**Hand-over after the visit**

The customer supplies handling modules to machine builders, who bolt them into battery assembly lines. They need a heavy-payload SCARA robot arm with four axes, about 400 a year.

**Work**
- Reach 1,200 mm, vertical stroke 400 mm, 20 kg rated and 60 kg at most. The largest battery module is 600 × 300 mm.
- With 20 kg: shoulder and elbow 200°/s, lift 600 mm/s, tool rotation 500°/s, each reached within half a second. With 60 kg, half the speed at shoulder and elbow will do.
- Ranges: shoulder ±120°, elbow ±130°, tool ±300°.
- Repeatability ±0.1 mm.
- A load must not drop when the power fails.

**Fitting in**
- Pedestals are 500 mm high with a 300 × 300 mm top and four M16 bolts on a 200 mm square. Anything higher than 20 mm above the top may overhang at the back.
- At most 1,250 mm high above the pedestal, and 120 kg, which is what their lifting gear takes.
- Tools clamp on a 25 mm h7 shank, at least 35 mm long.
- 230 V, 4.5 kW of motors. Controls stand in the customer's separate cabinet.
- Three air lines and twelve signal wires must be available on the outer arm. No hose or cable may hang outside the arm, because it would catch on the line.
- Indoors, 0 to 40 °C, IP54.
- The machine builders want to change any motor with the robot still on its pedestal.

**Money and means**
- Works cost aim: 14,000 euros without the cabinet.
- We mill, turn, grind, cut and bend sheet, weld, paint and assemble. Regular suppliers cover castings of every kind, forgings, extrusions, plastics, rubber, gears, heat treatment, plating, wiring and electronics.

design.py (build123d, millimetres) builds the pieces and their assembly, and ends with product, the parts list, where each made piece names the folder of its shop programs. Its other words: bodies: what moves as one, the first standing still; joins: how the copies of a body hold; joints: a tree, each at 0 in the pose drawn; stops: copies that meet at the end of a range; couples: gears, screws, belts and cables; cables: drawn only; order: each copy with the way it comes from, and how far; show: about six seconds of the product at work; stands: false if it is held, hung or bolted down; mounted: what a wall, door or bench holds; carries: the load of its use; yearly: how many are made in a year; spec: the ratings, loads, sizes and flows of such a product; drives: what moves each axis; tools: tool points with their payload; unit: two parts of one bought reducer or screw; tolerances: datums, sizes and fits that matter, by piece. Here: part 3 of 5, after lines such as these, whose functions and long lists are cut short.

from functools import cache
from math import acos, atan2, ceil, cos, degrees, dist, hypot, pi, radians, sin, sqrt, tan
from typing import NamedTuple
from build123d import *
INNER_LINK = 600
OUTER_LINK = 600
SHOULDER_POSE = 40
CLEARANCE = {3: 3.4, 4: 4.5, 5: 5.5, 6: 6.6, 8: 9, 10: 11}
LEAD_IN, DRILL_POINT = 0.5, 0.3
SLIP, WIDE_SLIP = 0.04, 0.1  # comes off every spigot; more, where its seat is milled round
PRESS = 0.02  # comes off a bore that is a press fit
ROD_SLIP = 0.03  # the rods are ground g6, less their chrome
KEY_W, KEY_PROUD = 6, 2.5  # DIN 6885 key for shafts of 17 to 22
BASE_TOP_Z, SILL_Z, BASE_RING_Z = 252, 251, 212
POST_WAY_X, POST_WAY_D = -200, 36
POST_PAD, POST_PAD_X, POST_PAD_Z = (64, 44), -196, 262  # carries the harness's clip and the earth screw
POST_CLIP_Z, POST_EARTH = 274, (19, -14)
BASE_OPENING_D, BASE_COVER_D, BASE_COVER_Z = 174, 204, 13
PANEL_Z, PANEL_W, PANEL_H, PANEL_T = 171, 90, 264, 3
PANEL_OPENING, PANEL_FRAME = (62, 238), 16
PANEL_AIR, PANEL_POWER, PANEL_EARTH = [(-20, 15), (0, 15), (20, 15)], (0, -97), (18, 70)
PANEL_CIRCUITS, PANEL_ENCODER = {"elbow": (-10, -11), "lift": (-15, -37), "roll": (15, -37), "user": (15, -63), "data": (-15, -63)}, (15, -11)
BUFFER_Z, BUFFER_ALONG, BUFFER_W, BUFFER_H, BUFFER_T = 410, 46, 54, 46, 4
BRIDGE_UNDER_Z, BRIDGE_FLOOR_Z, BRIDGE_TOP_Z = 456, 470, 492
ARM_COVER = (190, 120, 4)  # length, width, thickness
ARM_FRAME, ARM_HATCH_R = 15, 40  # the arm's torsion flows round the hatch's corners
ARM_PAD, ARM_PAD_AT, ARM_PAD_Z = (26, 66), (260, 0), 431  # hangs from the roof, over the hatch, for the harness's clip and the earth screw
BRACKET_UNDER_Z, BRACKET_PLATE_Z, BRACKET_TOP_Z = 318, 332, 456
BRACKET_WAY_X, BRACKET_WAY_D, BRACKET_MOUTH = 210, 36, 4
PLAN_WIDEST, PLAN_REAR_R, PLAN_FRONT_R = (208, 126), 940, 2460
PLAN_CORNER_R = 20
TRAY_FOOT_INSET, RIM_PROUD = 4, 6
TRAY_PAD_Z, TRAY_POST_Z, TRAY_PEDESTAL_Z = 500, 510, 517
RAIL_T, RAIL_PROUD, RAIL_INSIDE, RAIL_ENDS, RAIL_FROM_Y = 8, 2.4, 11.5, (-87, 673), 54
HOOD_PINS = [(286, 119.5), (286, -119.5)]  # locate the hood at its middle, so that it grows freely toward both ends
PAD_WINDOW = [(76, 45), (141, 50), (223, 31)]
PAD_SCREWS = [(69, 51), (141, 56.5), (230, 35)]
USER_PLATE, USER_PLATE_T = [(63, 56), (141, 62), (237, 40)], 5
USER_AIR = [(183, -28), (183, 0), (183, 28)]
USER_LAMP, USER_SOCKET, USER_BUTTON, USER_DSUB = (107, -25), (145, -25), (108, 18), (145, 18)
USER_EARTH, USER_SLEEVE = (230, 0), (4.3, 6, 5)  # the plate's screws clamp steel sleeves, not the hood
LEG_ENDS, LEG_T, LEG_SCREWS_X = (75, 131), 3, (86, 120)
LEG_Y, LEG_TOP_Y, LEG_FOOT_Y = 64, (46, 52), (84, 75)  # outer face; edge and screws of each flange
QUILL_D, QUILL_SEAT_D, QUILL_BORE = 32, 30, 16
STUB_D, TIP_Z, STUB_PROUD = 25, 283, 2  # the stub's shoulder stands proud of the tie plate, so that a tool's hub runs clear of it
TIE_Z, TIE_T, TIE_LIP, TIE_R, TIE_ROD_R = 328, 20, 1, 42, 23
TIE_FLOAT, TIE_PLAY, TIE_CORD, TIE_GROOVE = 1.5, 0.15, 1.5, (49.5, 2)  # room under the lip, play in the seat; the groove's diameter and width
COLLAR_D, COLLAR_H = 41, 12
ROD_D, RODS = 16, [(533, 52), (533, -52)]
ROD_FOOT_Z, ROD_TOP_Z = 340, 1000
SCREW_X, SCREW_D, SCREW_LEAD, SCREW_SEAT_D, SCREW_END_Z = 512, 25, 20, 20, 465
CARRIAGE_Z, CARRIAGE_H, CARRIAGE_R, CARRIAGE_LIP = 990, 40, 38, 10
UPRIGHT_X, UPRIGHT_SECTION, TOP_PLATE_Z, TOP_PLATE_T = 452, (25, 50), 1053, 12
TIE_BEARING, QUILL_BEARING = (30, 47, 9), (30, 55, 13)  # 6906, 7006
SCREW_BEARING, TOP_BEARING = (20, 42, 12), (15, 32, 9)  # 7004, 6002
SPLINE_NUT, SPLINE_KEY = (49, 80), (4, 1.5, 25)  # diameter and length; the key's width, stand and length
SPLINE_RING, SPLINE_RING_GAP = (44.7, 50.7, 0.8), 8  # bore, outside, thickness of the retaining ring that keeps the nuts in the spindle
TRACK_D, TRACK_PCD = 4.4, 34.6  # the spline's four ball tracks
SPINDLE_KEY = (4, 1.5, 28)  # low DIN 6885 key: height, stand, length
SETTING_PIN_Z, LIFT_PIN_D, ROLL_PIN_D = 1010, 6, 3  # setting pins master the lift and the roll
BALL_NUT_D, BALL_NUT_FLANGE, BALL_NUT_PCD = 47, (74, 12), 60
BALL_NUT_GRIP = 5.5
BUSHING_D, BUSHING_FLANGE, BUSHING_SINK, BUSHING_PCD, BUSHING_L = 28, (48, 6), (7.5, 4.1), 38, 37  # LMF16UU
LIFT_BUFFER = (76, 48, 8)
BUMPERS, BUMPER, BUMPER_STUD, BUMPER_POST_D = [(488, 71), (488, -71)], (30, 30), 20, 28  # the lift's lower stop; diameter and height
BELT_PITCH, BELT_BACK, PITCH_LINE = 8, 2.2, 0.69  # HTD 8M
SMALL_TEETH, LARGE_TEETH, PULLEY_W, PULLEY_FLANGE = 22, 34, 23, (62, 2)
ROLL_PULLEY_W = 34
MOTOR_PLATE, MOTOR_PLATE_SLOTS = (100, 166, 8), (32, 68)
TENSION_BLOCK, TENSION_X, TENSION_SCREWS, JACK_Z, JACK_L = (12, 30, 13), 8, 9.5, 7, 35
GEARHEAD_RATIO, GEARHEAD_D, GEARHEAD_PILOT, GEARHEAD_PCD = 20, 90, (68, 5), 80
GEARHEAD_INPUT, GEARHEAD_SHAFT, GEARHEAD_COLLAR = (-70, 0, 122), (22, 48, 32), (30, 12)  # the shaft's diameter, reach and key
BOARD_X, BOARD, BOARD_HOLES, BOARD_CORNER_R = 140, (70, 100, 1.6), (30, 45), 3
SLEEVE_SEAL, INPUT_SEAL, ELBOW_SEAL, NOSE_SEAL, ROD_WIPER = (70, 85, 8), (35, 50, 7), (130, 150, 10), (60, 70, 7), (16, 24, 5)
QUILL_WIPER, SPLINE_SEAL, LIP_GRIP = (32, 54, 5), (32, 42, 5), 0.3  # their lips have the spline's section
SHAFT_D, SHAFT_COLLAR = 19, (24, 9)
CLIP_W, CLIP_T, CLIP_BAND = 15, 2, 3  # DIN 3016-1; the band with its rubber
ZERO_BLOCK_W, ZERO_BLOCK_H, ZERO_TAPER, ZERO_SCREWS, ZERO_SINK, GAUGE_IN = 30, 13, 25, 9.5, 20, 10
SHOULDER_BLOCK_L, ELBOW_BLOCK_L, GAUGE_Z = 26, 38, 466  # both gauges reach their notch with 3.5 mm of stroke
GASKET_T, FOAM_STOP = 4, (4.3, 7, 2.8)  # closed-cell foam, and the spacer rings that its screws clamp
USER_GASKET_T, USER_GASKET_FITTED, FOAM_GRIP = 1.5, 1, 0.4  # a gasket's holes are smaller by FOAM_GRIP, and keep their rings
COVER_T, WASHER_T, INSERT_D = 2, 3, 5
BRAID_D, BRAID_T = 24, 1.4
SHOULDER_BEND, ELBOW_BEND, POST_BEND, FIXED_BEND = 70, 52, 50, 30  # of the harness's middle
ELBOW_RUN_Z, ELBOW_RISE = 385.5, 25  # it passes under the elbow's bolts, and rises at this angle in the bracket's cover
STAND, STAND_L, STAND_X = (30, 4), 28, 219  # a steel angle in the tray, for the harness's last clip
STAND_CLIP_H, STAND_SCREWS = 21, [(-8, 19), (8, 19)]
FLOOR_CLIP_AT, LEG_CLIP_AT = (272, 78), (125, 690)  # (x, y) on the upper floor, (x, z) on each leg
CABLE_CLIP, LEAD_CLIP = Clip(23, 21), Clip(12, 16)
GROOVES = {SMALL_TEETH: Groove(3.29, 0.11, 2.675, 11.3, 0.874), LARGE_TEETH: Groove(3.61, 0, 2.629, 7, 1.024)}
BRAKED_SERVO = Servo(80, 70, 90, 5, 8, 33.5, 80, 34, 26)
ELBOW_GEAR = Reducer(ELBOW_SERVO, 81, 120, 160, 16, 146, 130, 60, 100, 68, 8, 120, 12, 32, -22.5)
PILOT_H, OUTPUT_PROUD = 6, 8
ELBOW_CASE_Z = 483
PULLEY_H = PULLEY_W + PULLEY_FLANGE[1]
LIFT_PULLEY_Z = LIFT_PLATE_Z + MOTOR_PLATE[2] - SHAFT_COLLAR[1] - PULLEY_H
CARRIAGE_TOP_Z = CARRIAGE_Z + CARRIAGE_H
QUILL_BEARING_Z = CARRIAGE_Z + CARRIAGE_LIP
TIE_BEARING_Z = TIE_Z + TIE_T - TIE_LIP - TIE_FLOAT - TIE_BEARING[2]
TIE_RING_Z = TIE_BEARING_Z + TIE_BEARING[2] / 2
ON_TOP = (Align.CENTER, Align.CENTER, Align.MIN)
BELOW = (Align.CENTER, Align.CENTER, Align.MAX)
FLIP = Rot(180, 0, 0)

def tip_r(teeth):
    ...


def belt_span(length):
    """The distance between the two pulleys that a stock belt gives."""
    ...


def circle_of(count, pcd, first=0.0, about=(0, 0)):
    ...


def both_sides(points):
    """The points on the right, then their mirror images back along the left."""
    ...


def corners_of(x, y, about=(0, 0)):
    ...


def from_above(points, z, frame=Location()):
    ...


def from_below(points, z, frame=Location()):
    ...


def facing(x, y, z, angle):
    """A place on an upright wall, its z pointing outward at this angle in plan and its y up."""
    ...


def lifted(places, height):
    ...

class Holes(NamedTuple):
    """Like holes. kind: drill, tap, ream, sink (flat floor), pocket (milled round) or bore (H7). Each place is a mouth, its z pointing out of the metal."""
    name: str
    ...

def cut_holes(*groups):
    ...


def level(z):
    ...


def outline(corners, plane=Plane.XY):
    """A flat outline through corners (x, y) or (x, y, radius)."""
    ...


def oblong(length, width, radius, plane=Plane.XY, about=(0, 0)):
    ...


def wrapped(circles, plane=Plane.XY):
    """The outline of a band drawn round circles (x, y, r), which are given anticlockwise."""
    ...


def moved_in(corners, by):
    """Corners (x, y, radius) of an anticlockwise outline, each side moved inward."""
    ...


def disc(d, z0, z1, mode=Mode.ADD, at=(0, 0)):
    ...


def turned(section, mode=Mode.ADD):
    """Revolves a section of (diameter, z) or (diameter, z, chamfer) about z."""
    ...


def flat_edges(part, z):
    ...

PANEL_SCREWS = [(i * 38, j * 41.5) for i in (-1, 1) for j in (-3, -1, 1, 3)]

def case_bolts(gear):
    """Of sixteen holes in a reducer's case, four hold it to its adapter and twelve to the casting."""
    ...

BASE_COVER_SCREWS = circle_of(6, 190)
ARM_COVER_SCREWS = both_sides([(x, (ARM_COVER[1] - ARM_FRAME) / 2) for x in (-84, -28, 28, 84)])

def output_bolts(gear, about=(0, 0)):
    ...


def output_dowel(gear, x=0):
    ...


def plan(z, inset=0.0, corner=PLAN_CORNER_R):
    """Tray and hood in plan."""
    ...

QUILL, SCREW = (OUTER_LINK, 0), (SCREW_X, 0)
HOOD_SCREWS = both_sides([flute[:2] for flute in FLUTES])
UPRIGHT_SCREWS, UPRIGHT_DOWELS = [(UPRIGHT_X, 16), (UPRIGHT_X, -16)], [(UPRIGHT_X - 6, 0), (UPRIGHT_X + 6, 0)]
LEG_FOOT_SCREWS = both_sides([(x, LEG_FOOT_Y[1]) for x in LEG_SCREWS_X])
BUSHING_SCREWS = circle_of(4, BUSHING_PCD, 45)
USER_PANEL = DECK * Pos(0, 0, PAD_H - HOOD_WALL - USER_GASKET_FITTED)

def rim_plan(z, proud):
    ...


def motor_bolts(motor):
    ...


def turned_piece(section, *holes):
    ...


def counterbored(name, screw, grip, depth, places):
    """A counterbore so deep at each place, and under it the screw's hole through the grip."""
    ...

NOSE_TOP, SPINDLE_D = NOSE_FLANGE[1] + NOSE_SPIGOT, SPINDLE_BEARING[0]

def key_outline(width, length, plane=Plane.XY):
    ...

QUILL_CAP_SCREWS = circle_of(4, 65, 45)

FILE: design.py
ROD_L = ROD_TOP_Z - ROD_FOOT_Z
ROD_SECTION = [(ROD_D - ROD_SLIP, 0, 0.8), (ROD_D - ROD_SLIP, ROD_L, 0.8), (0, ROD_L), (0, 0)]
ROD_TAPS = Holes("end screws", "tap", 6, 20, from_below([(0, 0)], 0) + from_above([(0, 0)], ROD_L))


@cache
def make_guide_rod():
    return turned_piece(ROD_SECTION, ROD_TAPS)


# ---- Pulleys for HTD 8M belts
def toothed_outline(teeth):
    """Each groove has a round root, straight flanks and rounded tips; the first lies on +x."""
    groove, tip, out = GROOVES[teeth], tip_r(teeth), 4
    root, flare = tip - groove.depth + groove.root_r, out * tan(radians(groove.flank))
    centres = both_sides([(root, groove.half_flat), (root + out, groove.half_flat + flare)])
    gap = wrapped([(x, y, groove.root_r) for x, y in dict.fromkeys(centres)])
    with BuildSketch() as wheel:
        Circle(tip)
        with PolarLocations(0, teeth):
            add(gap, mode=Mode.SUBTRACT)
        fillet([vertex for vertex in wheel.vertices() if hypot(vertex.X, vertex.Y) > tip - 0.01], groove.tip_r)
    return wheel.sketch


def pulley(section, teeth, width, keyway):
    grooves = blank(round_of(2 * tip_r(teeth) + 2), openings=[toothed_outline(teeth)])
    with BuildPart() as wheel:
        turned(section)
        extrude(grooves, width, mode=Mode.SUBTRACT)
        Box(keyway, KEY_W, 2 * width, align=(Align.MIN, Align.CENTER, Align.MIN), mode=Mode.SUBTRACT)
    return wheel.part


def keyway_to(bore, proud=KEY_PROUD):
    return bore / 2 + proud + 0.3


def plain_pulley(d, bore, width=ROLL_PULLEY_W):
    return [(d, 0, 0.3), (d, width, 0.3), (bore, width, 0.5), (bore, 0, 0.5)]


SMALL_D, LARGE_D = 2 * tip_r(SMALL_TEETH), 2 * tip_r(LARGE_TEETH)
MOTOR_PULLEY_SECTION = [(SMALL_D, 0), (SMALL_D, PULLEY_W), (PULLEY_FLANGE[0], PULLEY_W), (PULLEY_FLANGE[0], PULLEY_H, 0.3), (SHAFT_D, PULLEY_H, 0.5), (SHAFT_D, 0, 0.5)]
LIFT_PULLEY_SECTION = plain_pulley(LARGE_D, SCREW_SEAT_D - PRESS, PULLEY_W)
GEARHEAD_PULLEY_SECTION, ROLL_PULLEY_SECTION = plain_pulley(SMALL_D, GEARHEAD_SHAFT[0]), plain_pulley(LARGE_D, SPINDLE_D + SLIP)
ROLL_KEYWAY_TO = keyway_to(SPINDLE_D, SPINDLE_KEY[1])


def make_motor_pulley():
    return pulley(MOTOR_PULLEY_SECTION, SMALL_TEETH, PULLEY_W, keyway_to(SHAFT_D))


def make_lift_pulley():
    return pulley(LIFT_PULLEY_SECTION, LARGE_TEETH, PULLEY_W, keyway_to(SCREW_SEAT_D))


def make_gearhead_pulley():
    return pulley(GEARHEAD_PULLEY_SECTION, SMALL_TEETH, ROLL_PULLEY_W, keyway_to(GEARHEAD_SHAFT[0]))


def make_roll_pulley():
    return pulley(ROLL_PULLEY_SECTION, LARGE_TEETH, ROLL_PULLEY_W, ROLL_KEYWAY_TO)


# ---- Milled pieces; carriage and tie plate have their origin on the quill
def plate(shape, thickness, *holes):
    with BuildPart() as piece:
        extrude(shape, thickness)
        cut_holes(*holes)
    return piece.part


ROD_SEATS = [(x - OUTER_LINK, y) for x, y in RODS]
NUT_SEAT = (SCREW_X - OUTER_LINK, 0)
BALL_NUT_SCREWS = [(BALL_NUT_PCD / 2 * cos(radians(a)), BALL_NUT_PCD / 2 * sin(radians(a))) for a in (60, 120, 240, 300)]
CARRIAGE_OUTLINE = [(0, 0, CARRIAGE_R), *((x - OUTER_LINK, y, x - SCREW_X + CARRIAGE_R) for x, y in BUMPERS)]
CARRIAGE_NUT_TAPS = Holes("nut screws", "tap", 6, 17, from_above(BALL_NUT_SCREWS, CARRIAGE_H, Pos(*NUT_SEAT)))
CARRIAGE_CAP_TAPS = Holes("cap screws", "tap", 4, 10, from_above(QUILL_CAP_SCREWS, CARRIAGE_H))
CARRIAGE_HOLES = [Holes("bearing seat", "bore", QUILL_BEARING[1], CARRIAGE_H - CARRIAGE_LIP, from_above([(0, 0)], CARRIAGE_H)),
                  Holes("way for the collar", "pocket", COLLAR_D + 5, CARRIAGE_LIP, from_above([(0, 0)], CARRIAGE_LIP), True),
                  Holes("nut seat", "bore", BALL_NUT_D, CARRIAGE_H, from_above([NUT_SEAT], CARRIAGE_H), True),
                  Holes("rod seats", "bore", ROD_D, ROD_TOP_Z - CARRIAGE_Z, from_below(ROD_SEATS, 0)),
                  *counterbored("rod screw", 6, CARRIAGE_TOP_Z - 7 - ROD_TOP_Z, 7, from_above(ROD_SEATS, CARRIAGE_H)), CARRIAGE_NUT_TAPS, CARRIAGE_CAP_TAPS]
CARRIAGE_TOOLING = Holes("tooling holes", "drill", CLEARANCE[6], CARRIAGE_H, from_above(both_sides([(-45, 30)]), CARRIAGE_H), True)
# With the lift at zero, a setting pin passes through the upright into the carriage
CARRIAGE_PIN_HOLE = Holes("setting pin", "ream", LIFT_PIN_D, 9, [facing(NUT_SEAT[0] - CARRIAGE_R, 0, SETTING_PIN_Z - CARRIAGE_Z, 180)], pointed=True)
TIE_OUTLINE = [(0, 0, TIE_R), *((x, y, TIE_ROD_R) for x, y in ROD_SEATS)]
TIE_SPANNER_ROOM = Holes("room for the locknut's spanner", "pocket", 57, 6, from_below([(0, 0)], 0))
TIE_HOLES = [TIE_SPANNER_ROOM, Holes("bearing seat", "bore", TIE_BEARING[1] + TIE_PLAY, TIE_T - TIE_LIP - TIE_SPANNER_ROOM.depth, from_below([(0, 0)], TIE_SPANNER_ROOM.depth)),
             Holes("way for the collar", "pocket", COLLAR_D + 1, TIE_LIP, from_below([(0, 0)], TIE_T - TIE_LIP), True),
             Holes("rod seats", "bore", ROD_D, TIE_Z + TIE_T - ROD_FOOT_Z, from_above(ROD_SEATS, TIE_T)),
             *counterbored("rod screw", 6, ROD_FOOT_Z - TIE_Z - 6.5, 6.5, from_below(ROD_SEATS, 0))]
TIE_RING_GROOVE = Holes("groove of the O-ring", "sink", *TIE_GROOVE, from_above([(0, 0)], TIE_RING_Z + TIE_GROOVE[1] / 2 - TIE_Z))


def make_carriage():
    """Joins ball nut, quill and both rods; its rear corners land on the bumpers"""
    return plate(wrapped(CARRIAGE_OUTLINE), CARRIAGE_H, *CARRIAGE_HOLES, CARRIAGE_TOOLING, CARRIAGE_PIN_HOLE)


def make_tie_plate():
    return plate(wrapped(TIE_OUTLINE), TIE_T, *TIE_HOLES, TIE_RING_GROOVE)


UPRIGHT_H = TOP_PLATE_Z - TRAY_PAD_Z
END_SCREWS, END_DOWELS = ([(x - UPRIGHT_X, y) for x, y in points] for points in (UPRIGHT_SCREWS, UPRIGHT_DOWELS))
UPRIGHT_HOLES = [Holes("end screws", "tap", 8, 18, from_below(END_SCREWS, 0) + from_above(END_SCREWS, UPRIGHT_H)),
                 Holes("dowels", "ream", 6, 9, from_below(END_DOWELS, 0) + from_above(END_DOWELS, UPRIGHT_H), pointed=True),
                 Holes("setting pin", "ream", LIFT_PIN_D, UPRIGHT_SECTION[0], [facing(-UPRIGHT_SECTION[0] / 2, 0, SETTING_PIN_Z - TRAY_PAD_Z, 180)], True)]
TOP_SEAT = (SCREW_X - UPRIGHT_X, 0)
TOP_PLATE_OUTLINE = [(*TOP_SEAT, LIFT_BUFFER[0] / 2 + 1), (-4.5, 17, 8), (-4.5, -17, 8)]
# The top bearing is pressed on the screw and slides in its seat, so that the upright grows freely with heat
TOP_PLATE_HOLES = [Holes("bearing seat", "bore", TOP_BEARING[1], TOP_PLATE_T, from_above([TOP_SEAT], TOP_PLATE_T), True),
                   Holes("screws", "drill", CLEARANCE[8], TOP_PLATE_T, from_above(END_SCREWS, TOP_PLATE_T), True),
                   Holes("dowels", "ream", 6, TOP_PLATE_T, from_above(END_DOWELS, TOP_PLATE_T), True)]


def make_upright():
    """Stands inside both belts and steadies the ball screw's top"""
    return plate(oblong(*UPRIGHT_SECTION, 0), UPRIGHT_H, *UPRIGHT_HOLES)


def make_top_plate():
    return plate(wrapped(TOP_PLATE_OUTLINE), TOP_PLATE_T, *TOP_PLATE_HOLES)


def zero_block_outline(length):
    """It tapers from the screws to a round nose about the gauge."""
    heel = ZERO_BLOCK_W / 2 - 1
    corners = both_sides([(1, heel, 1), (length - ZERO_TAPER, heel, 1), (length - GAUGE_IN, 0, GAUGE_IN)])
    return wrapped(list(dict.fromkeys(corners)))


def zero_block_holes(length):
    ends = [facing(length, y, ZERO_BLOCK_H / 2, 0) for y in (-ZERO_SCREWS, ZERO_SCREWS)]
    return [Holes("gauge", "tap", 8, ZERO_BLOCK_H, from_above([(length - GAUGE_IN, 0)], ZERO_BLOCK_H), True), *counterbored("screw", 4, length - ZERO_SINK, ZERO_SINK, ends)]


def make_shoulder_zero_block():
    return plate(zero_block_outline(SHOULDER_BLOCK_L), ZERO_BLOCK_H, *zero_block_holes(SHOULDER_BLOCK_L))


def make_elbow_zero_block():
    return plate(zero_block_outline(ELBOW_BLOCK_L), ZERO_BLOCK_H, *zero_block_holes(ELBOW_BLOCK_L))


TENSION_BLOCK_SCREWS = Holes("screws", "drill", CLEARANCE[4], TENSION_BLOCK[2], from_above([(0, -TENSION_SCREWS), (0, TENSION_SCREWS)], TENSION_BLOCK[2]), True)
TENSION_BLOCK_TAP = Holes("jack bolt", "tap", 5, TENSION_BLOCK[0], [facing(-TENSION_BLOCK[0] / 2, 0, JACK_Z, 180)], True)
TENSION_SEATS = both_sides([(TENSION_X, MOTOR_PLATE_SLOTS[1])])


@cache
def make_tension_block():
    """Stands on a motor plate; its jack bolt pushes on the head of the plate's front screw, and so draws the belt tight"""
    return plate(oblong(*TENSION_BLOCK[:2], 1), TENSION_BLOCK[2], TENSION_BLOCK_SCREWS, TENSION_BLOCK_TAP)


STAND_HOLES = [Holes("screws", "drill", CLEARANCE[4], STAND[1], from_above(STAND_SCREWS, STAND[1]), True),
               Holes("clip screw", "tap", 5, STAND[1], [facing(0, 0, STAND_CLIP_H, -90)], True)]


def make_cable_stand():
    """Holds the harness's last clip upright over the tray's cable mouth"""
    leg, wall = STAND
    with BuildPart() as stand:
        extrude(outline([(0, 0), (leg, 0), (leg, wall), (wall, wall), (wall, leg), (0, leg)], Plane.YZ), STAND_L / 2, both=True)
        cut_holes(*STAND_HOLES)
    return stand.part


# ---- Pieces cut from sheet
def tapped_through(name, d, points, thickness):
    return Holes(name, "tap", d, thickness, from_above(points, thickness), True)


def blank(shape, holes=(), openings=()):
    """A flat blank with round holes (diameter, points) and other openings."""
    with BuildSketch() as flat:
        add(shape)
        for d, points in holes:
            with Locations(*points):
                Circle(d / 2, mode=Mode.SUBTRACT)
        for opening in openings:
            add(opening, mode=Mode.SUBTRACT)
    return flat.sketch


def round_of(d):
    with BuildSketch() as flat:
        Circle(d / 2)
    return flat.sketch


TENSION_TAPS = tapped_through("block screws", 4, [(x, y + side * TENSION_SCREWS) for x, y in TENSION_SEATS for side in (-1, 1)], MOTOR_PLATE[2])
MOTOR_PLATE_TAPS = [tapped_through("motor screws", 5, motor_bolts(BRAKED_SERVO), MOTOR_PLATE[2]), TENSION_TAPS]
GEARHEAD_SCREWS = circle_of(4, GEARHEAD_PCD, 45)
GEARHEAD_PLATE_HOLES = [Holes("gearbox screws", "drill", CLEARANCE[6], MOTOR_PLATE[2], from_above(GEARHEAD_SCREWS, MOTOR_PLATE[2]), True), TENSION_TAPS]
DSUB_BODY, DSUB_SCREWS = (10.7, 27.5), [(USER_DSUB[0], USER_DSUB[1] + y) for y in (-16.65, 16.65)]  # D-sub, shell size A
LEG_TOP_SCREWS = both_sides([(x, LEG_TOP_Y[1]) for x in LEG_SCREWS_X])
USER_PLATE_TAPS = [tapped_through("hood and leg screws", 4, both_sides(PAD_SCREWS) + LEG_TOP_SCREWS, USER_PLATE_T), tapped_through("jack posts", 3, DSUB_SCREWS, USER_PLATE_T),
                   tapped_through("earth screw", 5, [USER_EARTH], USER_PLATE_T)]
USER_FITTINGS, PANEL_PLAY = [*USER_AIR, USER_SOCKET, USER_BUTTON], 0.3
POWER_SHELL, POWER_FLANGE, POWER_HOLES = 34.9, 41.3, 31.75  # MIL-DTL-5015, shell size 22
POWER_SCREWS = corners_of(POWER_HOLES / 2, POWER_HOLES / 2, PANEL_POWER)
PANEL_SOCKETS = list(PANEL_CIRCUITS.values())
CONNECTOR_PLATE_TAPS = [tapped_through("power socket screws", 3, POWER_SCREWS, PANEL_T), tapped_through("earth screw", 5, [PANEL_EARTH], PANEL_T)]
SPACER_HOLE = FOAM_STOP[1] - FOAM_GRIP
RAIL_HOLES = [Holes(name, "drill", d, RAIL_T, from_above([(x, y) for x, y in points if y > 0], RAIL_T), True)
              for name, d, points in (("inserts", INSERT_D, HOOD_SCREWS), ("dowel", 6.2, HOOD_PINS))]


def drive_plate_blank(pilot):
    """It slides in its slots to tension the belt"""
    slots = [wrapped([(x - 4, y, CLEARANCE[8] / 2), (x + 4, y, CLEARANCE[8] / 2)]) for x, y in corners_of(*MOTOR_PLATE_SLOTS)]
    return blank(oblong(*MOTOR_PLATE[:2], 8), [(pilot + 0.3, [(0, 0)])], slots)


def user_plate_blank():
    return blank(outline([(x, y, 4) for x, y in both_sides(USER_PLATE)]), [(16 + PANEL_PLAY, [USER_LAMP]), (12 + PANEL_PLAY, USER_FITTINGS)],
                 openings=[oblong(*(size + 2 * PANEL_PLAY for size in DSUB_BODY), 2, about=USER_DSUB)])


def connector_plate_blank():
    return blank(oblong(PANEL_W, PANEL_H, 6), [(CLEARANCE[4], PANEL_SCREWS), (POWER_SHELL + PANEL_PLAY, [PANEL_POWER]), (16 + PANEL_PLAY, PANEL_SOCKETS),
                                               (12 + PANEL_PLAY, [*PANEL_AIR, PANEL_ENCODER])])


def arm_cover_blank():
    return blank(oblong(*ARM_COVER[:2], 8), [(CLEARANCE[4], ARM_COVER_SCREWS)])


def base_cover_blank():
    return blank(round_of(BASE_COVER_D), [(CLEARANCE[4], BASE_COVER_SCREWS)])


def base_gasket_blank():
    return blank(round_of(BASE_COVER_D + 1.5), [(SPACER_HOLE, BASE_COVER_SCREWS), (BASE_OPENING_D, [(0, 0)])])


def user_gasket_blank():
    edge, opening = ([(x, y, 4) for x, y in both_sides(points)] for points in (USER_PLATE, PAD_WINDOW))
    return blank(outline(moved_in(edge, -1.5)), [(USER_SLEEVE[1] + 0.2, both_sides(PAD_SCREWS))], [outline(moved_in(opening, 0.5))])


def pulley_flange_blank():
    """The upper flange of the gearbox's pulley"""
    bore = GEARHEAD_SHAFT[0] + 0.3
    with BuildSketch() as opening:
        Circle(bore / 2)
        Rectangle(keyway_to(bore), KEY_W + 0.2, align=(Align.MIN, Align.CENTER))
    return blank(round_of(PULLEY_FLANGE[0]), openings=[opening.sketch])


def pulley_washer_blank():
    """Clamps a small pulley and is its lower flange"""
    return blank(round_of(PULLEY_FLANGE[0]), [(CLEARANCE[6], [(0, 0)])])


def rim_opening():
    """What the hood's rails and gasket leave open; they are wider at the screws."""
    with BuildSketch() as opening:
        add(plan(0, RAIL_INSIDE, 12))
        with Locations(*HOOD_SCREWS):
            Circle(8, mode=Mode.SUBTRACT)
    return opening.sketch


def hood_rail_blank():
    """Cemented into one side of the hood's rim, and of the same ABS, so that both grow alike; it takes the screws, so that no boss sinks in the hood's skin"""
    with BuildSketch() as side:
        add(blank(rim_plan(0, RAIL_PROUD), openings=[rim_opening()]))
        with Locations((sum(RAIL_ENDS) / 2, RAIL_FROM_Y)):
            Rectangle(RAIL_ENDS[1] - RAIL_ENDS[0], PLAN_WIDEST[1], align=(Align.CENTER, Align.MIN), mode=Mode.INTERSECT)
    return side.sketch


def hood_gasket_blank():
    return blank(plan(0, -RIM_PROUD, PLAN_CORNER_R + 5), [(SPACER_HOLE, HOOD_SCREWS), (6, HOOD_PINS)], [rim_opening()])


def connector_gasket_blank():
    return blank(oblong(PANEL_W, PANEL_H, 6), [(SPACER_HOLE, PANEL_SCREWS)], [oblong(*PANEL_OPENING, 8)])


def arm_gasket_blank():
    return blank(oblong(*ARM_COVER[:2], 8), [(SPACER_HOLE, ARM_COVER_SCREWS)], [oblong(ARM_COVER[0] - 2 * ARM_FRAME, ARM_COVER[1] - 2 * ARM_FRAME, 10)])


def lift_buffer_blank():
    return blank(round_of(LIFT_BUFFER[0]), [(LIFT_BUFFER[1], [(0, 0)])])


def shoulder_buffer_blank():
    return oblong(BUFFER_W, BUFFER_H, 3)

def make_motor_plate():
    return plate(drive_plate_blank(BRAKED_SERVO.pilot), MOTOR_PLATE[2], *MOTOR_PLATE_TAPS)


def make_gearhead_plate():
    return plate(drive_plate_blank(GEARHEAD_PILOT[0]), MOTOR_PLATE[2], *GEARHEAD_PLATE_HOLES)


def make_user_plate():
    return plate(user_plate_blank(), USER_PLATE_T, *USER_PLATE_TAPS)


def make_connector_plate():
    return plate(connector_plate_blank(), PANEL_T, *CONNECTOR_PLATE_TAPS)


def make_arm_cover():
    return plate(arm_cover_blank(), ARM_COVER[2])


def make_base_cover():
    return plate(base_cover_blank(), COVER_T)


@cache
def make_pulley_washer():
    return plate(pulley_washer_blank(), WASHER_T)


def make_pulley_flange():
    return plate(pulley_flange_blank(), WASHER_T)


@cache
def make_hood_rail():
    return plate(hood_rail_blank(), RAIL_T, *RAIL_HOLES)


def make_hood_gasket():
    return plate(hood_gasket_blank(), GASKET_T)


def make_base_gasket():
    return plate(base_gasket_blank(), GASKET_T)


def make_user_gasket():
    return plate(user_gasket_blank(), USER_GASKET_T)


def make_connector_gasket():
    return plate(connector_gasket_blank(), GASKET_T)


def make_arm_gasket():
    return plate(arm_gasket_blank(), GASKET_T)


def make_lift_buffer():
    return plate(lift_buffer_blank(), LIFT_BUFFER[2])


@cache
def make_shoulder_buffer():
    return plate(shoulder_buffer_blank(), BUFFER_T)


LEG_TOP = USER_PANEL * Pos(0, 0, -USER_PLATE_T)


def leg_web():
    """The corners (x, z) of a leg's flat middle, between its two bends; bend radius = thickness."""
    top = [(LEG_TOP * Pos(x, 0, -2 * LEG_T)).position for x in LEG_ENDS]
    return [(x, TRAY_POST_Z + 2 * LEG_T) for x in LEG_ENDS] + [(point.X, point.Z) for point in top[::-1]]


def leg_flange(frame, inner, edge, face):
    """A bend off the web and its flange, whose outer face lies in the frame's plane; inner is the web's face inside the bend."""
    way, t = 1 if edge > inner else -1, face * LEG_T
    outer, start = inner - way * LEG_T, inner + way * LEG_T
    with BuildSketch(Plane(frame * Plane.YZ.offset(LEG_ENDS[0]).location)) as section:
        with BuildLine():
            TangentArc((outer, 2 * t), (start, 0), tangent=(0, -face))
            Polyline((start, 0), (edge, 0), (edge, t), (start, t))
            TangentArc((inner, 2 * t), (start, t), tangent=(0, -face))
            Line((outer, 2 * t), (inner, 2 * t))
        make_face()
    extrude(section.sketch, LEG_ENDS[1] - LEG_ENDS[0], dir=Plane(frame).x_dir)


def leg_clip_place(side):
    return facing(LEG_CLIP_AT[0], side * LEG_Y, LEG_CLIP_AT[1], side * 90)


def leg_holes(side):
    places = from_below(LEG_FOOT_SCREWS, TRAY_POST_Z) + from_above(LEG_TOP_SCREWS, 0, LEG_TOP)
    return [Holes("screws", "drill", CLEARANCE[4], LEG_T, [place for place in places if side * place.position.Y > 0], True),
            Holes("clip screw", "drill", CLEARANCE[5], LEG_T, [leg_clip_place(side)], True)]


def leg(side):
    """Stands the user plate on the tray, so that the hood lifts off over it"""
    with BuildPart() as piece:
        extrude(outline(leg_web(), Plane.XZ.offset(-LEG_Y)), LEG_T, dir=(0, -1, 0))
        leg_flange(Pos(0, 0, TRAY_POST_Z), LEG_Y, LEG_FOOT_Y[0], 1)
        leg_flange(LEG_TOP, LEG_Y - LEG_T, LEG_TOP_Y[0], -1)
        cut_holes(*leg_holes(1))
        if side < 0:
            mirror(about=Plane.XZ, mode=Mode.REPLACE)
    return piece.part


def make_left_leg():
    return leg(1)


def make_right_leg():
    return leg(-1)


BOARD_PLUGS = {"data": (24, 8), "lamp": (24, 24), "elbow": (-24, -2), "roll": (-24, 13), "lift": (-24, 28), "button": (0, 40)}


def make_encoder_board():
    """Feeds the outer arm's three encoders, lamp and button, and keeps the calibration"""
    return plate(blank(oblong(*BOARD[:2], BOARD_CORNER_R), [(3.2, corners_of(*BOARD_HOLES))]), BOARD[2])


# ---- Bought: fasteners, bearings and seals
SCREW_HEADS = {"ISO4762": {3: (5.5, 3, 2.5), 4: (7, 4, 3), 5: (8.5, 5, 4), 6: (10, 6, 5), 8: (13, 8, 6), 10: (16, 10, 8)}, "ISO7380": {4: (7.6, 2.2, 2.5), 5: (9.5, 2.75, 3)}}


def hexagon(across, z0, z1, mode=Mode.ADD):
    extrude(outline(circle_of(6, across / cos(pi / 6)), level(z0)), z1 - z0, mode=mode)


@cache
def screw(standard, d, length):
    head, high, socket = SCREW_HEADS[standard][d]
    crown = [(head, high, high / 10)] if standard == "ISO4762" else [(head, 0.35), (0.9 * head, 0.9), (0.45 * head, high)]
    with BuildPart() as piece:
        turned([(0, -length), (d, -length, 0.4), (d, 0), (head, 0), *crown, (0, high)])
        hexagon(socket, 0.45 * high, high, Mode.SUBTRACT)
    return piece.part


@cache
def hex_bolt(length):
    """ISO 4017 M5"""
    with BuildPart() as piece:
        turned([(0, -length), (5, -length, 0.6), (5, 0), (0, 0)])
        hexagon(8, 0, 3.5)
    return piece.part


@cache
def hex_nut(d, across, high):
    with BuildPart() as nut:
        hexagon(across, 0, high)
        disc(d, 0, high, Mode.SUBTRACT)
    return nut.part


@cache
def screw_plug(plug):
    """Its head's top lies at z = 0."""
    cone = [(d, -plug.high - DRILL_POINT * (plug.head + 1 - d)) for d in (plug.thread, plug.head)]
    with BuildPart() as piece:
        turned([(0, -plug.high - plug.length), (plug.thread, -plug.high - plug.length, 0.5), *cone, (plug.head, 0, 0.5), (0, 0)])
        hexagon(plug.socket, -plug.high - 2, 0, Mode.SUBTRACT)
    return piece.part


@cache
def jack_post():
    with BuildPart() as piece:
        hexagon(4.75, 0, 5)
        disc(3, -6, 0)
        disc(2.8, 1, 5, Mode.SUBTRACT)
    return piece.part


@cache
def cable_clip(size):
    """Drawn shut; its screw stands at the origin, and what it holds runs along x."""
    with BuildPart() as clip:
        with BuildSketch(Plane.YZ):
            with Locations((-size.hole, size.rise)):
                Circle(size.rise)
            with Locations((-size.hole, 0)):
                Rectangle(size.hole + CLIP_W / 2, CLIP_T, align=Align.MIN)
            with Locations((-size.hole, size.rise)):
                Circle(size.bore / 2, mode=Mode.SUBTRACT)
        extrude(amount=CLIP_W / 2, both=True)
        disc(CLEARANCE[5], 0, CLIP_T, Mode.SUBTRACT)
    return clip.part


@cache
def bumper():
    """With its bonded stud."""
    return turned_piece([(0, -BUMPER_STUD), (8, -BUMPER_STUD, 0.6), (8, 0), (BUMPER[0], 0), (*BUMPER, 1.5), (0, BUMPER[1])])


@cache
def ring(bore, outside, width, way=1):
    return turned_piece([(outside, 0), (outside, way * width), (bore, way * width), (bore, 0)])


@cache
def dowel():
    return turned_piece([(0, 0), (6, 0, 0.6), (6, DOWEL_L, 0.6), (0, DOWEL_L)])


def race(bearing):
    return bearing[0] + 0.32 * (bearing[1] - bearing[0])


def inner_ring(bearing):
    return ring(bearing[0], race(bearing), bearing[2])


def outer_ring(bearing):
    return ring(race(bearing) + 0.6, *bearing[1:])


@cache
def lip_seal(shaft, seat, width):
    """Drawn free: the lip stands inside the shaft, the rim outside the seat."""
    lip, rim = shaft - min(0.12 * (seat - shaft), 1.8), seat + 0.2
    return turned_piece([(rim, 0), (rim, width), (seat - 3, width), (seat - 3, 1.5), (shaft + 3.5, 1.5), (shaft + 2.5, width - 1), (lip, width - 1), (lip, width - 2), (shaft + 1.5, 0)])


@cache
def o_ring(bore, cord):
    with BuildPart() as piece:
        Torus((bore + cord) / 2, cord / 2)
    return piece.part


@cache
def locknut(thread, outside, high, nose):
    """A slotted shaft nut with a locking insert; its nose at z = 0 bears on the inner ring."""
    with BuildPart() as nut:
        turned([(nose, 0), (nose, 0.5), (outside, 2), (outside, high), (thread, high), (thread, 0)])
        with PolarLocations(outside / 2, 4):
            Box(4, 5, 2 * high, mode=Mode.SUBTRACT)
    return nut.part


@cache
def blanking_plug(d, length):
    return turned_piece([(0, -length), (d + 0.4, -length, 0.5), (d + 0.4, 0, 0.5), (0, 0)])


def bushing():
    """Flanged ball bushing; the flange stands on z = 0."""
    d, high = BUSHING_FLANGE
    return turned_piece([(BUSHING_D - 0.02, high - BUSHING_L, 0.5), (BUSHING_D - 0.02, 0), (d, 0), (d, high), (ROD_D + 0.01, high), (ROD_D + 0.01, high - BUSHING_L)],
                        Holes("screws", "drill", CLEARANCE[4], high, from_above(BUSHING_SCREWS, high)), Holes("heads", "sink", *BUSHING_SINK, from_above(BUSHING_SCREWS, high)))


def belt(length, width):
    """Drawn as its back, round the large pulley at the origin and the small one behind it"""
    loop = lambda more: wrapped([(0, 0, LARGE_D / 2 + more), (-belt_span(length), 0, SMALL_D / 2 + more)])
    return plate(blank(loop(BELT_BACK), openings=[loop(0.02)]), width)


# ---- Bought: servo motors, from the flange at z = 0 upward, the shaft pointing down and the sockets to +x
DOWEL_L = 16
POWER_SOCKET, SIGNAL_SOCKET, SOCKET_NECK, SOCKET_THREAD, PLUG_L = 16, 12, 4, 9, 30
# No two circuits share a connector: the poles and the second key's angle of each one that has the M16 shell
CODED_D, CODINGS = 10, {"elbow": (4, 60), "lift": (6, 100), "roll": (6, 140), "user": (19, 220), "data": (8, 280)}
KEYED_L = 20
SHAFT_TAP = 18


def socket_places(motor):
    """Where the power and the encoder plug are screwed on, or the leads' glands stand."""
    x = motor.frame / 2 + SOCKET_NECK
    return facing(x, 0, motor.stator - 20, 0), facing(x, 0, motor.stator + motor.brake + motor.encoder / 2, 0)


def motor_socket(motor, place, d):
    with Locations(place):
        Cylinder(d / 2 + 2, SOCKET_NECK + 2, align=BELOW)
        Cylinder(d / 2 + motor.leads, SOCKET_THREAD, align=ON_TOP)


def motor_section(motor, z):
    """Square, with the corners fluted for the screws."""
    half, flute = motor.frame / 2, motor.pcd / 2 / sqrt(2) - 0.9 * motor.screw - 1.5
    quarter = [(half, flute, 1), (flute, flute, motor.screw), (flute, half, 1)]
    return outline([(*tuple(Vector(x, y).rotate(Axis.Z, 90 * k))[:2], r) for k in range(4) for x, y, r in quarter], level(z))


def motor_flange(motor, z, high):
    extrude(outline([(x, y, 0.12 * motor.frame) for x, y in corners_of(motor.frame / 2, motor.frame / 2)], level(z)), high)


def keyed_shaft(length, d=SHAFT_D, keyed=KEYED_L, collar=SHAFT_COLLAR):
    """A shaft end that hangs from z = 0: collar, key and end thread."""
    disc(collar[0], 0, -collar[1])
    disc(d, 0, -length)
    with Locations((0, 0, 2 - length)):
        Box(d / 2 + KEY_PROUD, KEY_W, keyed, align=(Align.MIN, Align.CENTER, Align.MIN))
    cut_holes(Holes("end thread", "tap", 6, SHAFT_TAP, from_below([(0, 0)], -length)))


def keyed_bore(z0, z1):
    disc(SHAFT_D, z0, z1, Mode.SUBTRACT)
    with Locations((0, 0, z0)):
        Box(keyway_to(SHAFT_D), KEY_W, z1 - z0, align=(Align.MIN, Align.CENTER, Align.MIN), mode=Mode.SUBTRACT)


@cache
def stator(motor):
    with BuildPart() as case:
        motor_flange(motor, 0, motor.flange)
        extrude(motor_section(motor, motor.flange), motor.stator - motor.flange)
        disc(motor.pilot - SLIP, 0, -3)
        motor_socket(motor, socket_places(motor)[0], POWER_SOCKET)
        disc(motor.frame / 2 + 1, 16, motor.stator - 12, Mode.SUBTRACT)
        disc(SHAFT_COLLAR[0] + 0.06, -3, motor.stator, Mode.SUBTRACT)
        cut_holes(Holes("screws", "drill", CLEARANCE[motor.screw], motor.flange, from_below(motor_bolts(motor), 0)))
    return case.part


@cache
def rotor(motor):
    with BuildPart() as shaft:
        keyed_shaft(motor.shaft)
        disc(SHAFT_COLLAR[0], 0, motor.stator + motor.brake)
        disc(motor.frame / 2, 16.1, motor.stator - 12.1)
        disc(8, 0, motor.stator + motor.brake + 12)
    return shaft.part


@cache
def brake(motor):
    with BuildPart() as piece:
        extrude(motor_section(motor, motor.stator), motor.brake)
        disc(SHAFT_COLLAR[0] + 0.4, motor.stator, motor.stator + motor.brake, Mode.SUBTRACT)
    return piece.part


@cache
def encoder(motor):
    z = motor.stator + motor.brake
    with BuildPart() as piece:
        extrude(motor_section(motor, z), motor.encoder)
        motor_socket(motor, socket_places(motor)[1], SIGNAL_SOCKET)
        disc(SHAFT_COLLAR[0] + 2, z, z + 1, Mode.SUBTRACT)
        disc(9, z, z + 14, Mode.SUBTRACT)
    return piece.part


def coded_insert(coding, z0, z1, play=0.0):
    """A plug's insert, with a main key and a second one at the angle of its coding; with play, the room for it in a socket."""
    mode = Mode.SUBTRACT if play else Mode.ADD
    disc(CODED_D + 2 * play, z0, z1, mode)
    for angle, width in ((0, 3), (coding, 1.6)):
        with Locations(Pos(0, 0, z0) * Rot(0, 0, angle)):
            Box(CODED_D / 2 + 1.2 + play, width + 2 * play, z1 - z0, align=(Align.MIN, Align.CENTER, Align.MIN), mode=mode)


@cache
def cable_plug(d, coding=0):
    """Its coupling nut is drawn as one with it"""
    with BuildPart() as plug:
        turned([(d + 4, 0, 0.5), (d + 4, 14), (d + 1, 14), (d - 3, PLUG_L), (0, PLUG_L), (0, SOCKET_THREAD + 1), (d, SOCKET_THREAD + 1), (d, 0)])
        if coding:
            coded_insert(coding, 1, SOCKET_THREAD + 1)
    return plug.part


# ---- Bought: reducers, from the adapter's face at z = 0 toward the output
OUTPUT_TAP, OUTPUT_DOWEL_DEPTH, O_RING_CORD = 19, 8, 3
PINION_D, PINION_REACH, GEAR_HUB_FLOOR = 24, 33, 4  # the pinion ends so far beyond the motor's shaft
ELBOW_OUTLET = Holes("grease outlet", "drill", 3, ELBOW_GEAR.body_d / 2, [facing(ELBOW_GEAR.body_d / 2, 0, ELBOW_GEAR.length - OUTPUT_PROUD - 3, 0)])


def bearing_ridge(gear, play):
    top = gear.length - OUTPUT_PROUD
    disc(gear.output_d + 12 + 2 * play, top - 18 - play, top - 6 + play, Mode.SUBTRACT if play else Mode.ADD)


def reducer_case(gear, *outlet):
    top, groove = gear.length - OUTPUT_PROUD, gear.pilot - 4.8
    with BuildPart() as case:
        turned([(gear.pilot - SLIP, -PILOT_H), (gear.pilot - SLIP, -5), (groove, -5), (groove, -1), (gear.pilot - SLIP, -1), (gear.pilot - SLIP, 0), (gear.flange_d - 0.1, 0),
                (gear.flange_d - 0.1, gear.flange, 0.5), (gear.body_d, gear.flange), (gear.body_d, top - 7), (gear.body_d - 4, top), (gear.output_d + 0.06, top),
                (gear.output_d + 0.06, -PILOT_H)])
        bearing_ridge(gear, 0.04)
        cut_holes(Holes("bolts", "drill", CLEARANCE[8], gear.flange, from_above(sum(case_bolts(gear), []), gear.flange)), *outlet)
    return case.part


def reducer_output(gear, *outlet):
    with BuildPart() as output:
        turned([(0, 0), (gear.output_d - SLIP, 0), (gear.output_d - SLIP, gear.length, 0.5), (0, gear.length)])
        bearing_ridge(gear, 0)
        disc(INPUT_SEAL[0] + 2, 0, gear.motor.shaft + GEAR_HUB_FLOOR + 2 - gear.adapter, Mode.SUBTRACT)
        disc(PINION_D + 1, 0, gear.length - 9 * len(outlet), Mode.SUBTRACT)
        cut_holes(Holes("bolts", "tap", 10, OUTPUT_TAP, from_above(output_bolts(gear), gear.length)), Holes("dowel", "ream", 6, OUTPUT_DOWEL_DEPTH, from_above(output_dowel(gear), gear.length)), *outlet)
    return output.part


def reducer_input(gear):
    """The pinion and its hub, keyed and screwed on the motor's shaft; it passes the adapter's seal, so that the motor comes out with it; the teeth are left out"""
    shaft = gear.motor.shaft
    with BuildPart() as hub:
        turned([(0, -SHAFT_COLLAR[1]), (INPUT_SEAL[0], -SHAFT_COLLAR[1]), (INPUT_SEAL[0], -shaft - GEAR_HUB_FLOOR, 1.5), (PINION_D, -shaft - GEAR_HUB_FLOOR),
                (PINION_D, -shaft - PINION_REACH, 1), (0, -shaft - PINION_REACH)])
        keyed_bore(-shaft - 0.5, -SHAFT_COLLAR[1])
        disc(CLEARANCE[6], -shaft - PINION_REACH, -shaft, Mode.SUBTRACT)
    return hub.part


# A right-angle gearbox: from its flange at z = 0 two planetary stages, then the bevel head, whose motor lies along -x
GEARHEAD_MOTOR, GEARHEAD_TAP = Pos(*GEARHEAD_INPUT) * Rot(0, -90, 0) * Rot(0, 0, 180), 12
HUB_D, HUB_END = 42, 37
HUB_SCREW = facing(-14, 4, -20, 90)  # on the motor


def gearhead_threads():
    return [Holes("plate screws", "tap", 6, GEARHEAD_TAP, from_below(GEARHEAD_SCREWS, 0)), Holes("motor screws", "tap", 5, GEARHEAD_TAP, from_above(motor_bolts(BRAKED_SERVO), 0, GEARHEAD_MOTOR))]


def gearhead_case():
    motor, (x, _, z) = BRAKED_SERVO, GEARHEAD_INPUT
    with BuildPart() as case:
        disc(GEARHEAD_PILOT[0] - SLIP, 0, -GEARHEAD_PILOT[1])
        disc(GEARHEAD_D, 0, z - motor.frame / 2)
        extrude(oblong(motor.frame, motor.frame, 8, Plane(GEARHEAD_MOTOR)), x - motor.frame / 2)
        for d, z0, z1 in ((GEARHEAD_COLLAR[0] + 0.06, -GEARHEAD_PILOT[1], 8), (60.2, 7.95, 24.05), (14, 24, z)):
            disc(d, z0, z1, Mode.SUBTRACT)
        cut_holes(*gearhead_threads(), *(Holes("room", "sink", d, depth, [GEARHEAD_MOTOR]) for d, depth in ((motor.pilot, 4), (HUB_D + 2, HUB_END + 1), (14, 8 - x))),
                  Holes("way to the hub's screw", "drill", 10, motor.frame / 2, lifted([GEARHEAD_MOTOR * HUB_SCREW], motor.frame / 2)))
    return case.part


def gearhead_output():
    d, reach, keyed = GEARHEAD_SHAFT
    with BuildPart() as carrier:
        keyed_shaft(reach, d, keyed, GEARHEAD_COLLAR)
        disc(GEARHEAD_COLLAR[0], 0, 8)
        disc(60, 8, 24)
        disc(12, 24, GEARHEAD_INPUT[2] - 7)
    return carrier.part


def gearhead_hub():
    """The gearbox's input: a slit hub that is clamped on the motor's shaft."""
    with BuildPart() as hub:
        disc(HUB_D, -SHAFT_COLLAR[1], -HUB_END)
        disc(12, -HUB_END, GEARHEAD_INPUT[0] - 6)
        keyed_bore(-BRAKED_SERVO.shaft - 1, -SHAFT_COLLAR[1])
        Box(HUB_D, 1, BRAKED_SERVO.shaft, align=(Align.MAX, Align.CENTER, Align.MAX), mode=Mode.SUBTRACT)
        cut_holes(*counterbored("screw", 5, 3, 15, lifted([HUB_SCREW], 15)), Holes("thread", "tap", 5, 20, [HUB_SCREW], True))
    return hub.part


# ---- Bought: ball spline and ball screw, their ends machined to order
QUILL_NUT_H, SCREW_NUT_H = 9, 9
QUILL_TOP_Z = QUILL_BEARING_Z + 2 * QUILL_BEARING[2] + QUILL_NUT_H + 1
TRACKS = circle_of(4, TRACK_PCD, 45)
TOP_BEARING_Z = TOP_PLATE_Z + TOP_PLATE_T - TOP_BEARING[2]
STUB_TOP_Z = TIE_Z - STUB_PROUD


def quill():
    """A hollow spline shaft with four tracks; the tool's stub is 25 h7, with a flat and a dimple for set screws."""
    low, high = TIE_BEARING_Z + TIE_BEARING[2] + COLLAR_H / 2, QUILL_BEARING_Z - COLLAR_H / 2
    with BuildPart() as shaft:
        turned([(STUB_D, TIP_Z, 1), (STUB_D, STUB_TOP_Z), (QUILL_SEAT_D, STUB_TOP_Z, 0.5), (QUILL_SEAT_D, low), (QUILL_D, low), (QUILL_D, high), (QUILL_SEAT_D, high),
                (QUILL_SEAT_D, QUILL_TOP_Z, 0.5), (QUILL_BORE, QUILL_TOP_Z), (QUILL_BORE, TIP_Z, 0.5)])
        for track in TRACKS:
            disc(TRACK_D, low, high, Mode.SUBTRACT, track)
        with Locations((0, STUB_D / 2 - 1, TIP_Z + 7)):
            Box(20, 5, 12, align=(Align.CENTER, Align.MIN, Align.MIN), mode=Mode.SUBTRACT)
        with Locations(facing(STUB_D / 2, 0, TIP_Z + 13, 0)):
            Cone(0, 2, 2, align=BELOW, mode=Mode.SUBTRACT)
    return shaft.part


@cache
def spline_nut():
    """With its key; open at both ends, where it has seats for seals."""
    d, length = SPLINE_NUT
    width, proud, keyed = SPLINE_KEY
    _, seat, deep = SPLINE_SEAL
    with BuildPart() as nut:
        turned([(d, 0, 0.5), (d, length, 0.5), (seat, length), (seat, length - deep), (QUILL_D + 1.5, length - deep), (QUILL_D + 1.5, deep), (seat, deep), (seat, 0)])
        for track in TRACKS:
            disc(TRACK_D - 0.08, 8, length - 8, at=track)
        extrude(key_outline(width, keyed, Plane(facing(d / 2 + proud, 0, length / 2, 0))), -2 * proud)
    return nut.part


def spline_ring():
    """One open turn of flat wire, without lugs."""
    bore, outside, thickness = SPLINE_RING
    with BuildPart() as clip:
        disc(outside, 0, thickness)
        disc(bore, 0, thickness, Mode.SUBTRACT)
        with Locations((-outside / 2, 0, 0)):
            Box(outside - bore, SPLINE_RING_GAP, thickness, align=(Align.MIN, Align.CENTER, Align.MIN), mode=Mode.SUBTRACT)
    return clip.part


def profile_seal(sizes, *lips):
    """It turns with the spline's nuts and only slides on the shaft. Drawn free: a lip at each of these heights, with a lobe for every track."""
    shaft, seat, width = sizes
    with BuildPart() as seal:
        turned([(seat + 0.2, 0), (seat + 0.2, width), (shaft + 5, width), (shaft + 5, 0)])
        for z in lips:
            turned([(shaft + 5, z), (shaft + 5, z + 1), (shaft - 2 * LIP_GRIP, z + 1), (shaft - 2 * LIP_GRIP, z)])
            for track in TRACKS:
                disc(TRACK_D + 2 * LIP_GRIP, z, z + 1, at=track)
    return seal.part


def spindle_key():
    return plate(key_outline(KEY_W, SPINDLE_KEY[2]), SPINDLE_KEY[0])


def ball_screw():
    """The ball track is left out"""
    shoulder = LIFT_PULLEY_Z + PULLEY_W
    with BuildPart() as shaft:
        turned([(0, SCREW_END_Z), (SCREW_SEAT_D, SCREW_END_Z, 0.5), (SCREW_SEAT_D, shoulder), (SCREW_D, shoulder), (SCREW_D, TOP_PLATE_Z - 8), (19, TOP_PLATE_Z - 8), (19, TOP_BEARING_Z),
                (TOP_BEARING[0], TOP_BEARING_Z), (TOP_BEARING[0], TOP_PLATE_Z + TOP_PLATE_T, 0.5), (0, TOP_PLATE_Z + TOP_PLATE_T)])
        with Locations((0, 0, LIFT_PULLEY_Z + 1.5)):
            Box(SCREW_SEAT_D / 2 + KEY_PROUD, KEY_W, KEYED_L, align=(Align.MIN, Align.CENTER, Align.MIN))
    return shaft.part


def ball_nut():
    d, high = BALL_NUT_FLANGE
    with BuildPart() as nut:
        turned([(BALL_NUT_D - SLIP, high - 55, 0.5), (BALL_NUT_D - SLIP, 0), (d, 0), (d, high), (SCREW_D + 0.08, high), (SCREW_D + 0.08, high - 55)])
        Box(BALL_NUT_D + 2, d, 120, mode=Mode.INTERSECT)
        cut_holes(*counterbored("screw", 6, BALL_NUT_GRIP, high - BALL_NUT_GRIP, from_above(BALL_NUT_SCREWS, high)))
    return nut.part


# ---- Bought: fittings, each with the face that seats and seals on its plate at z = 0
TAIL, SMALL_NUT, LARGE_NUT, M5_NUT = 13, (12, 15, 5), (16, 20, 6), (5, 8, 4.7)
THROUGH_TAIL, POWER_PLUG_L, UNEF_PITCH = 19, 48, 1.41  # the base's sockets take a plug on either side of their plate


@cache
def fitting(thread, across, *steps, tail=TAIL):
    """A threaded tail, a hexagon, and on it steps of (diameter, top)."""
    with BuildPart() as piece:
        disc(thread, -tail, 0)
        hexagon(across, 0, 6)
        for d, top in steps:
            disc(d, 6, top)
    return piece.part


def coded_socket(circuit):
    with BuildPart() as piece:
        add(fitting(POWER_SOCKET, 20, (POWER_SOCKET, 14), tail=THROUGH_TAIL))
        for z in (-THROUGH_TAIL, 14 - SOCKET_THREAD):
            coded_insert(-CODINGS[circuit][1], z, z + SOCKET_THREAD, 0.1)
    return piece.part


def coded_plug(circuit):
    return cable_plug(POWER_SOCKET, CODINGS[circuit][1])


@cache
def air_fitting(more=0):
    with BuildPart() as piece:
        add(fitting(12, 16 + more, (12 + more, 16 + more), (6 + more, 29 + 3 * more), (7.5 + more, 22 + 2 * more)))
        disc(4, -TAIL, 29 + 3 * more, Mode.SUBTRACT)
    return piece.part


def lamp_bezel():
    return turned_piece([(0, -TAIL), (16, -TAIL), (16, 0), (28, 0), (28, 3), (22, 3), (22, 1), (0, 1)])


def lamp_dome():
    with BuildPart() as piece:
        disc(28, 3, 19)
        fillet(flat_edges(piece, 19), 12)
        disc(22, 1, 3)
    return piece.part


def dsub_socket():
    with BuildPart() as piece:
        extrude(oblong(12.5, 39.5, 2), 2)
        extrude(oblong(*DSUB_BODY, 2), -TAIL)
        extrude(oblong(8.4, 25.2, 2), 13)
        extrude(oblong(12, 27, 2, level(11)), 3)
        cut_holes(Holes("screws", "drill", CLEARANCE[3], 2, from_above([(0, y - USER_DSUB[1]) for _, y in DSUB_SCREWS], 2)))
    return piece.part

def power_socket():
    with BuildPart() as piece:
        extrude(oblong(POWER_FLANGE, POWER_FLANGE, 3), 3)
        disc(POWER_SHELL, -THROUGH_TAIL, 20)
        disc(POWER_SHELL - 6, 6, 20, Mode.SUBTRACT)
        with Locations((0, POWER_SHELL / 2 - 3, 6)):
            Box(3, 4, 10, align=ON_TOP)
        cut_holes(Holes("screws", "drill", CLEARANCE[3], 3, from_above([(x - PANEL_POWER[0], y - PANEL_POWER[1]) for x, y in POWER_SCREWS], 3)))
    return piece.part


def power_plug():
    return turned_piece([(40, 0, 0.5), (40, 18), (32, 18), (22, POWER_PLUG_L), (0, POWER_PLUG_L), (0, SOCKET_THREAD + 1), (POWER_SHELL, SOCKET_THREAD + 1), (POWER_SHELL, 0)])


@cache
def grease_nipple():
    with BuildPart() as piece:
        turned([(0, -6), (6, -6), (6, 3), (4, 4), (4, 5), (6.5, 6.5), (4, 9), (0, 9)])
        hexagon(9, 0, 3)
    return piece.part


def funnel_nipple():
    with BuildPart() as piece:
        disc(6, -6, 0)
        hexagon(7, 0, 3)
        turned([(0, 1), (5.5, 3), (0, 3)], Mode.SUBTRACT)
    return piece.part


@cache
def zero_gauge():
    return turned_piece([(0, -ZERO_BLOCK_H - 3.5), (3, -ZERO_BLOCK_H - 2), (3, -ZERO_BLOCK_H), (8, -ZERO_BLOCK_H), (8, 0), (12, 0), (12, 3), (9, 3), (9, 7, 1), (0, 7)])


# ---- Bought: the harness's braided sleeve
def bent(radius, *points):
    return [(*point[:3], radius) for point in points]


def upright(radius, *points):
    return [(x, 0, z, radius) for x, z in points]


def stations(corners, step=30):
    """Points and directions of a line through corners (x, y, z, bend radius): at its ends, and at most so many degrees apart in its bends."""
    points = [Vector(corner[:3]) for corner in corners]
    legs = [(b - a).normalized() for a, b in zip(points, points[1:])]
    found = [(points[0], legs[0])]
    for point, (*_, radius), before, after in zip(points[1:], corners[1:], legs, legs[1:]):
        if (turn := radians(before.get_angle(after))) > 0.01:
            start, inward, count = point - before * radius * tan(turn / 2), (after - before * cos(turn)).normalized(), ceil(degrees(turn) / step - 0.01)
            found += [(start + (before * sin(a) + inward * (1 - cos(a))) * radius, before * cos(a) + inward * sin(a)) for a in (turn * k / count for k in range(count + 1))]
    found.append((points[-1], legs[-1]))
    return [station for station, before in zip(found, [None, *found]) if not before or (station[0] - before[0]).length > 0.5]


# The harness's middle in each link. It crosses each joint's axis in an S, whose innermost line is bent to 10 diameters at the shoulder and 7.5 at the elbow;
# the tighter bends lie between two clips of one link, and don't move
POST_RUN_X, TRAY_RUN_X = POST_PAD_X - CABLE_CLIP.rise, STAND_X - CABLE_CLIP.hole
BRIDGE_RUN_Z, ARM_RUN_Z, BRACKET_RUN_Z = BRIDGE_TOP_Z + CABLE_CLIP.rise, ARM_PAD_Z - CABLE_CLIP.rise, BRACKET_UNDER_Z - CABLE_CLIP.rise
SHOULDER_CROSSING_Z, HUB_RUN_Z, ELBOW_CROSSING_Z = BRIDGE_RUN_Z - SHOULDER_BEND, BRIDGE_RUN_Z - 2 * SHOULDER_BEND, ELBOW_RUN_Z - ELBOW_BEND
ELBOW_DIP_Z = ELBOW_CROSSING_Z - ELBOW_BEND * tan(radians(45 + ELBOW_RISE / 2))
BASE_WAY = [*upright(POST_BEND, (POST_RUN_X, POST_CLIP_Z - 10), (POST_RUN_X, 294), (POST_WAY_X, 335), (POST_WAY_X, BRIDGE_RUN_Z)),
            *upright(SHOULDER_BEND, (0, BRIDGE_RUN_Z), (0, SHOULDER_CROSSING_Z))]
ARM_WAY = [*upright(SHOULDER_BEND, (0, SHOULDER_CROSSING_Z), (0, HUB_RUN_Z), (110, HUB_RUN_Z), (ARM_PAD_AT[0] - 35, ARM_RUN_Z), (ARM_PAD_AT[0] + 45, ARM_RUN_Z), (470, ELBOW_RUN_Z)),
           *upright(ELBOW_BEND, (INNER_LINK, ELBOW_RUN_Z), (INNER_LINK, ELBOW_CROSSING_Z))]
TRAY_WAY = [*upright(ELBOW_BEND, (0, ELBOW_CROSSING_Z), (0, ELBOW_DIP_Z), ((BRACKET_RUN_Z - ELBOW_DIP_Z) / tan(radians(ELBOW_RISE)), BRACKET_RUN_Z)),
            *upright(FIXED_BEND, (BRACKET_WAY_X, BRACKET_RUN_Z)), *upright(POST_BEND, (BRACKET_WAY_X, 470), (TRAY_RUN_X, 512), (TRAY_RUN_X, TRAY_POST_Z + STAND[0] + 1))]
EARTH_ANGLE = 250  # the earth wire's place in the ring, from the left over the top
EARTH_SPUR = Pos(ARM_PAD_AT[0] + 18, 0, ARM_RUN_Z) * Rot(EARTH_ANGLE - 90, 0, 0)


def braid(way, *holes):
    """One sleeve runs from the post to the tray; it is drawn as a length in each link"""
    marks = stations(way, 180)
    with BuildPart() as sleeve:
        with BuildLine() as middle:
            for (start, before), (end, after) in zip(marks, marks[1:]):
                TangentArc(start, end, tangent=before) if before.get_angle(after) > 1 else Line(start, end)
        with BuildSketch(Plane(marks[0][0], z_dir=marks[0][1])):
            Circle(BRAID_D / 2)
            Circle(BRAID_D / 2 - BRAID_T, mode=Mode.SUBTRACT)
        sweep(path=middle.wire())
        cut_holes(*holes)
    return sleeve.part


# ---- Where things stand
ON_BASE = Rot(0, 0, -90)
ON_ARM = Rot(0, 0, SHOULDER_POSE - 90)
ON_TRAY = ON_ARM * Pos(INNER_LINK, 0, 0)
ON_QUILL, ON_SCREW = ON_TRAY * Pos(*QUILL), ON_TRAY * Pos(*SCREW)


def high(z):
    return Pos(0, 0, z)


def on(frame, holes, grip=0.0):
    """Where screws bear that go into these holes through a grip."""
    return [frame * place for place in lifted(holes.places, grip)]


SHOULDER_CASE, ELBOW_CASE = ON_BASE * high(BASE_TOP_Z), ON_TRAY * high(ELBOW_CASE_Z) * FLIP
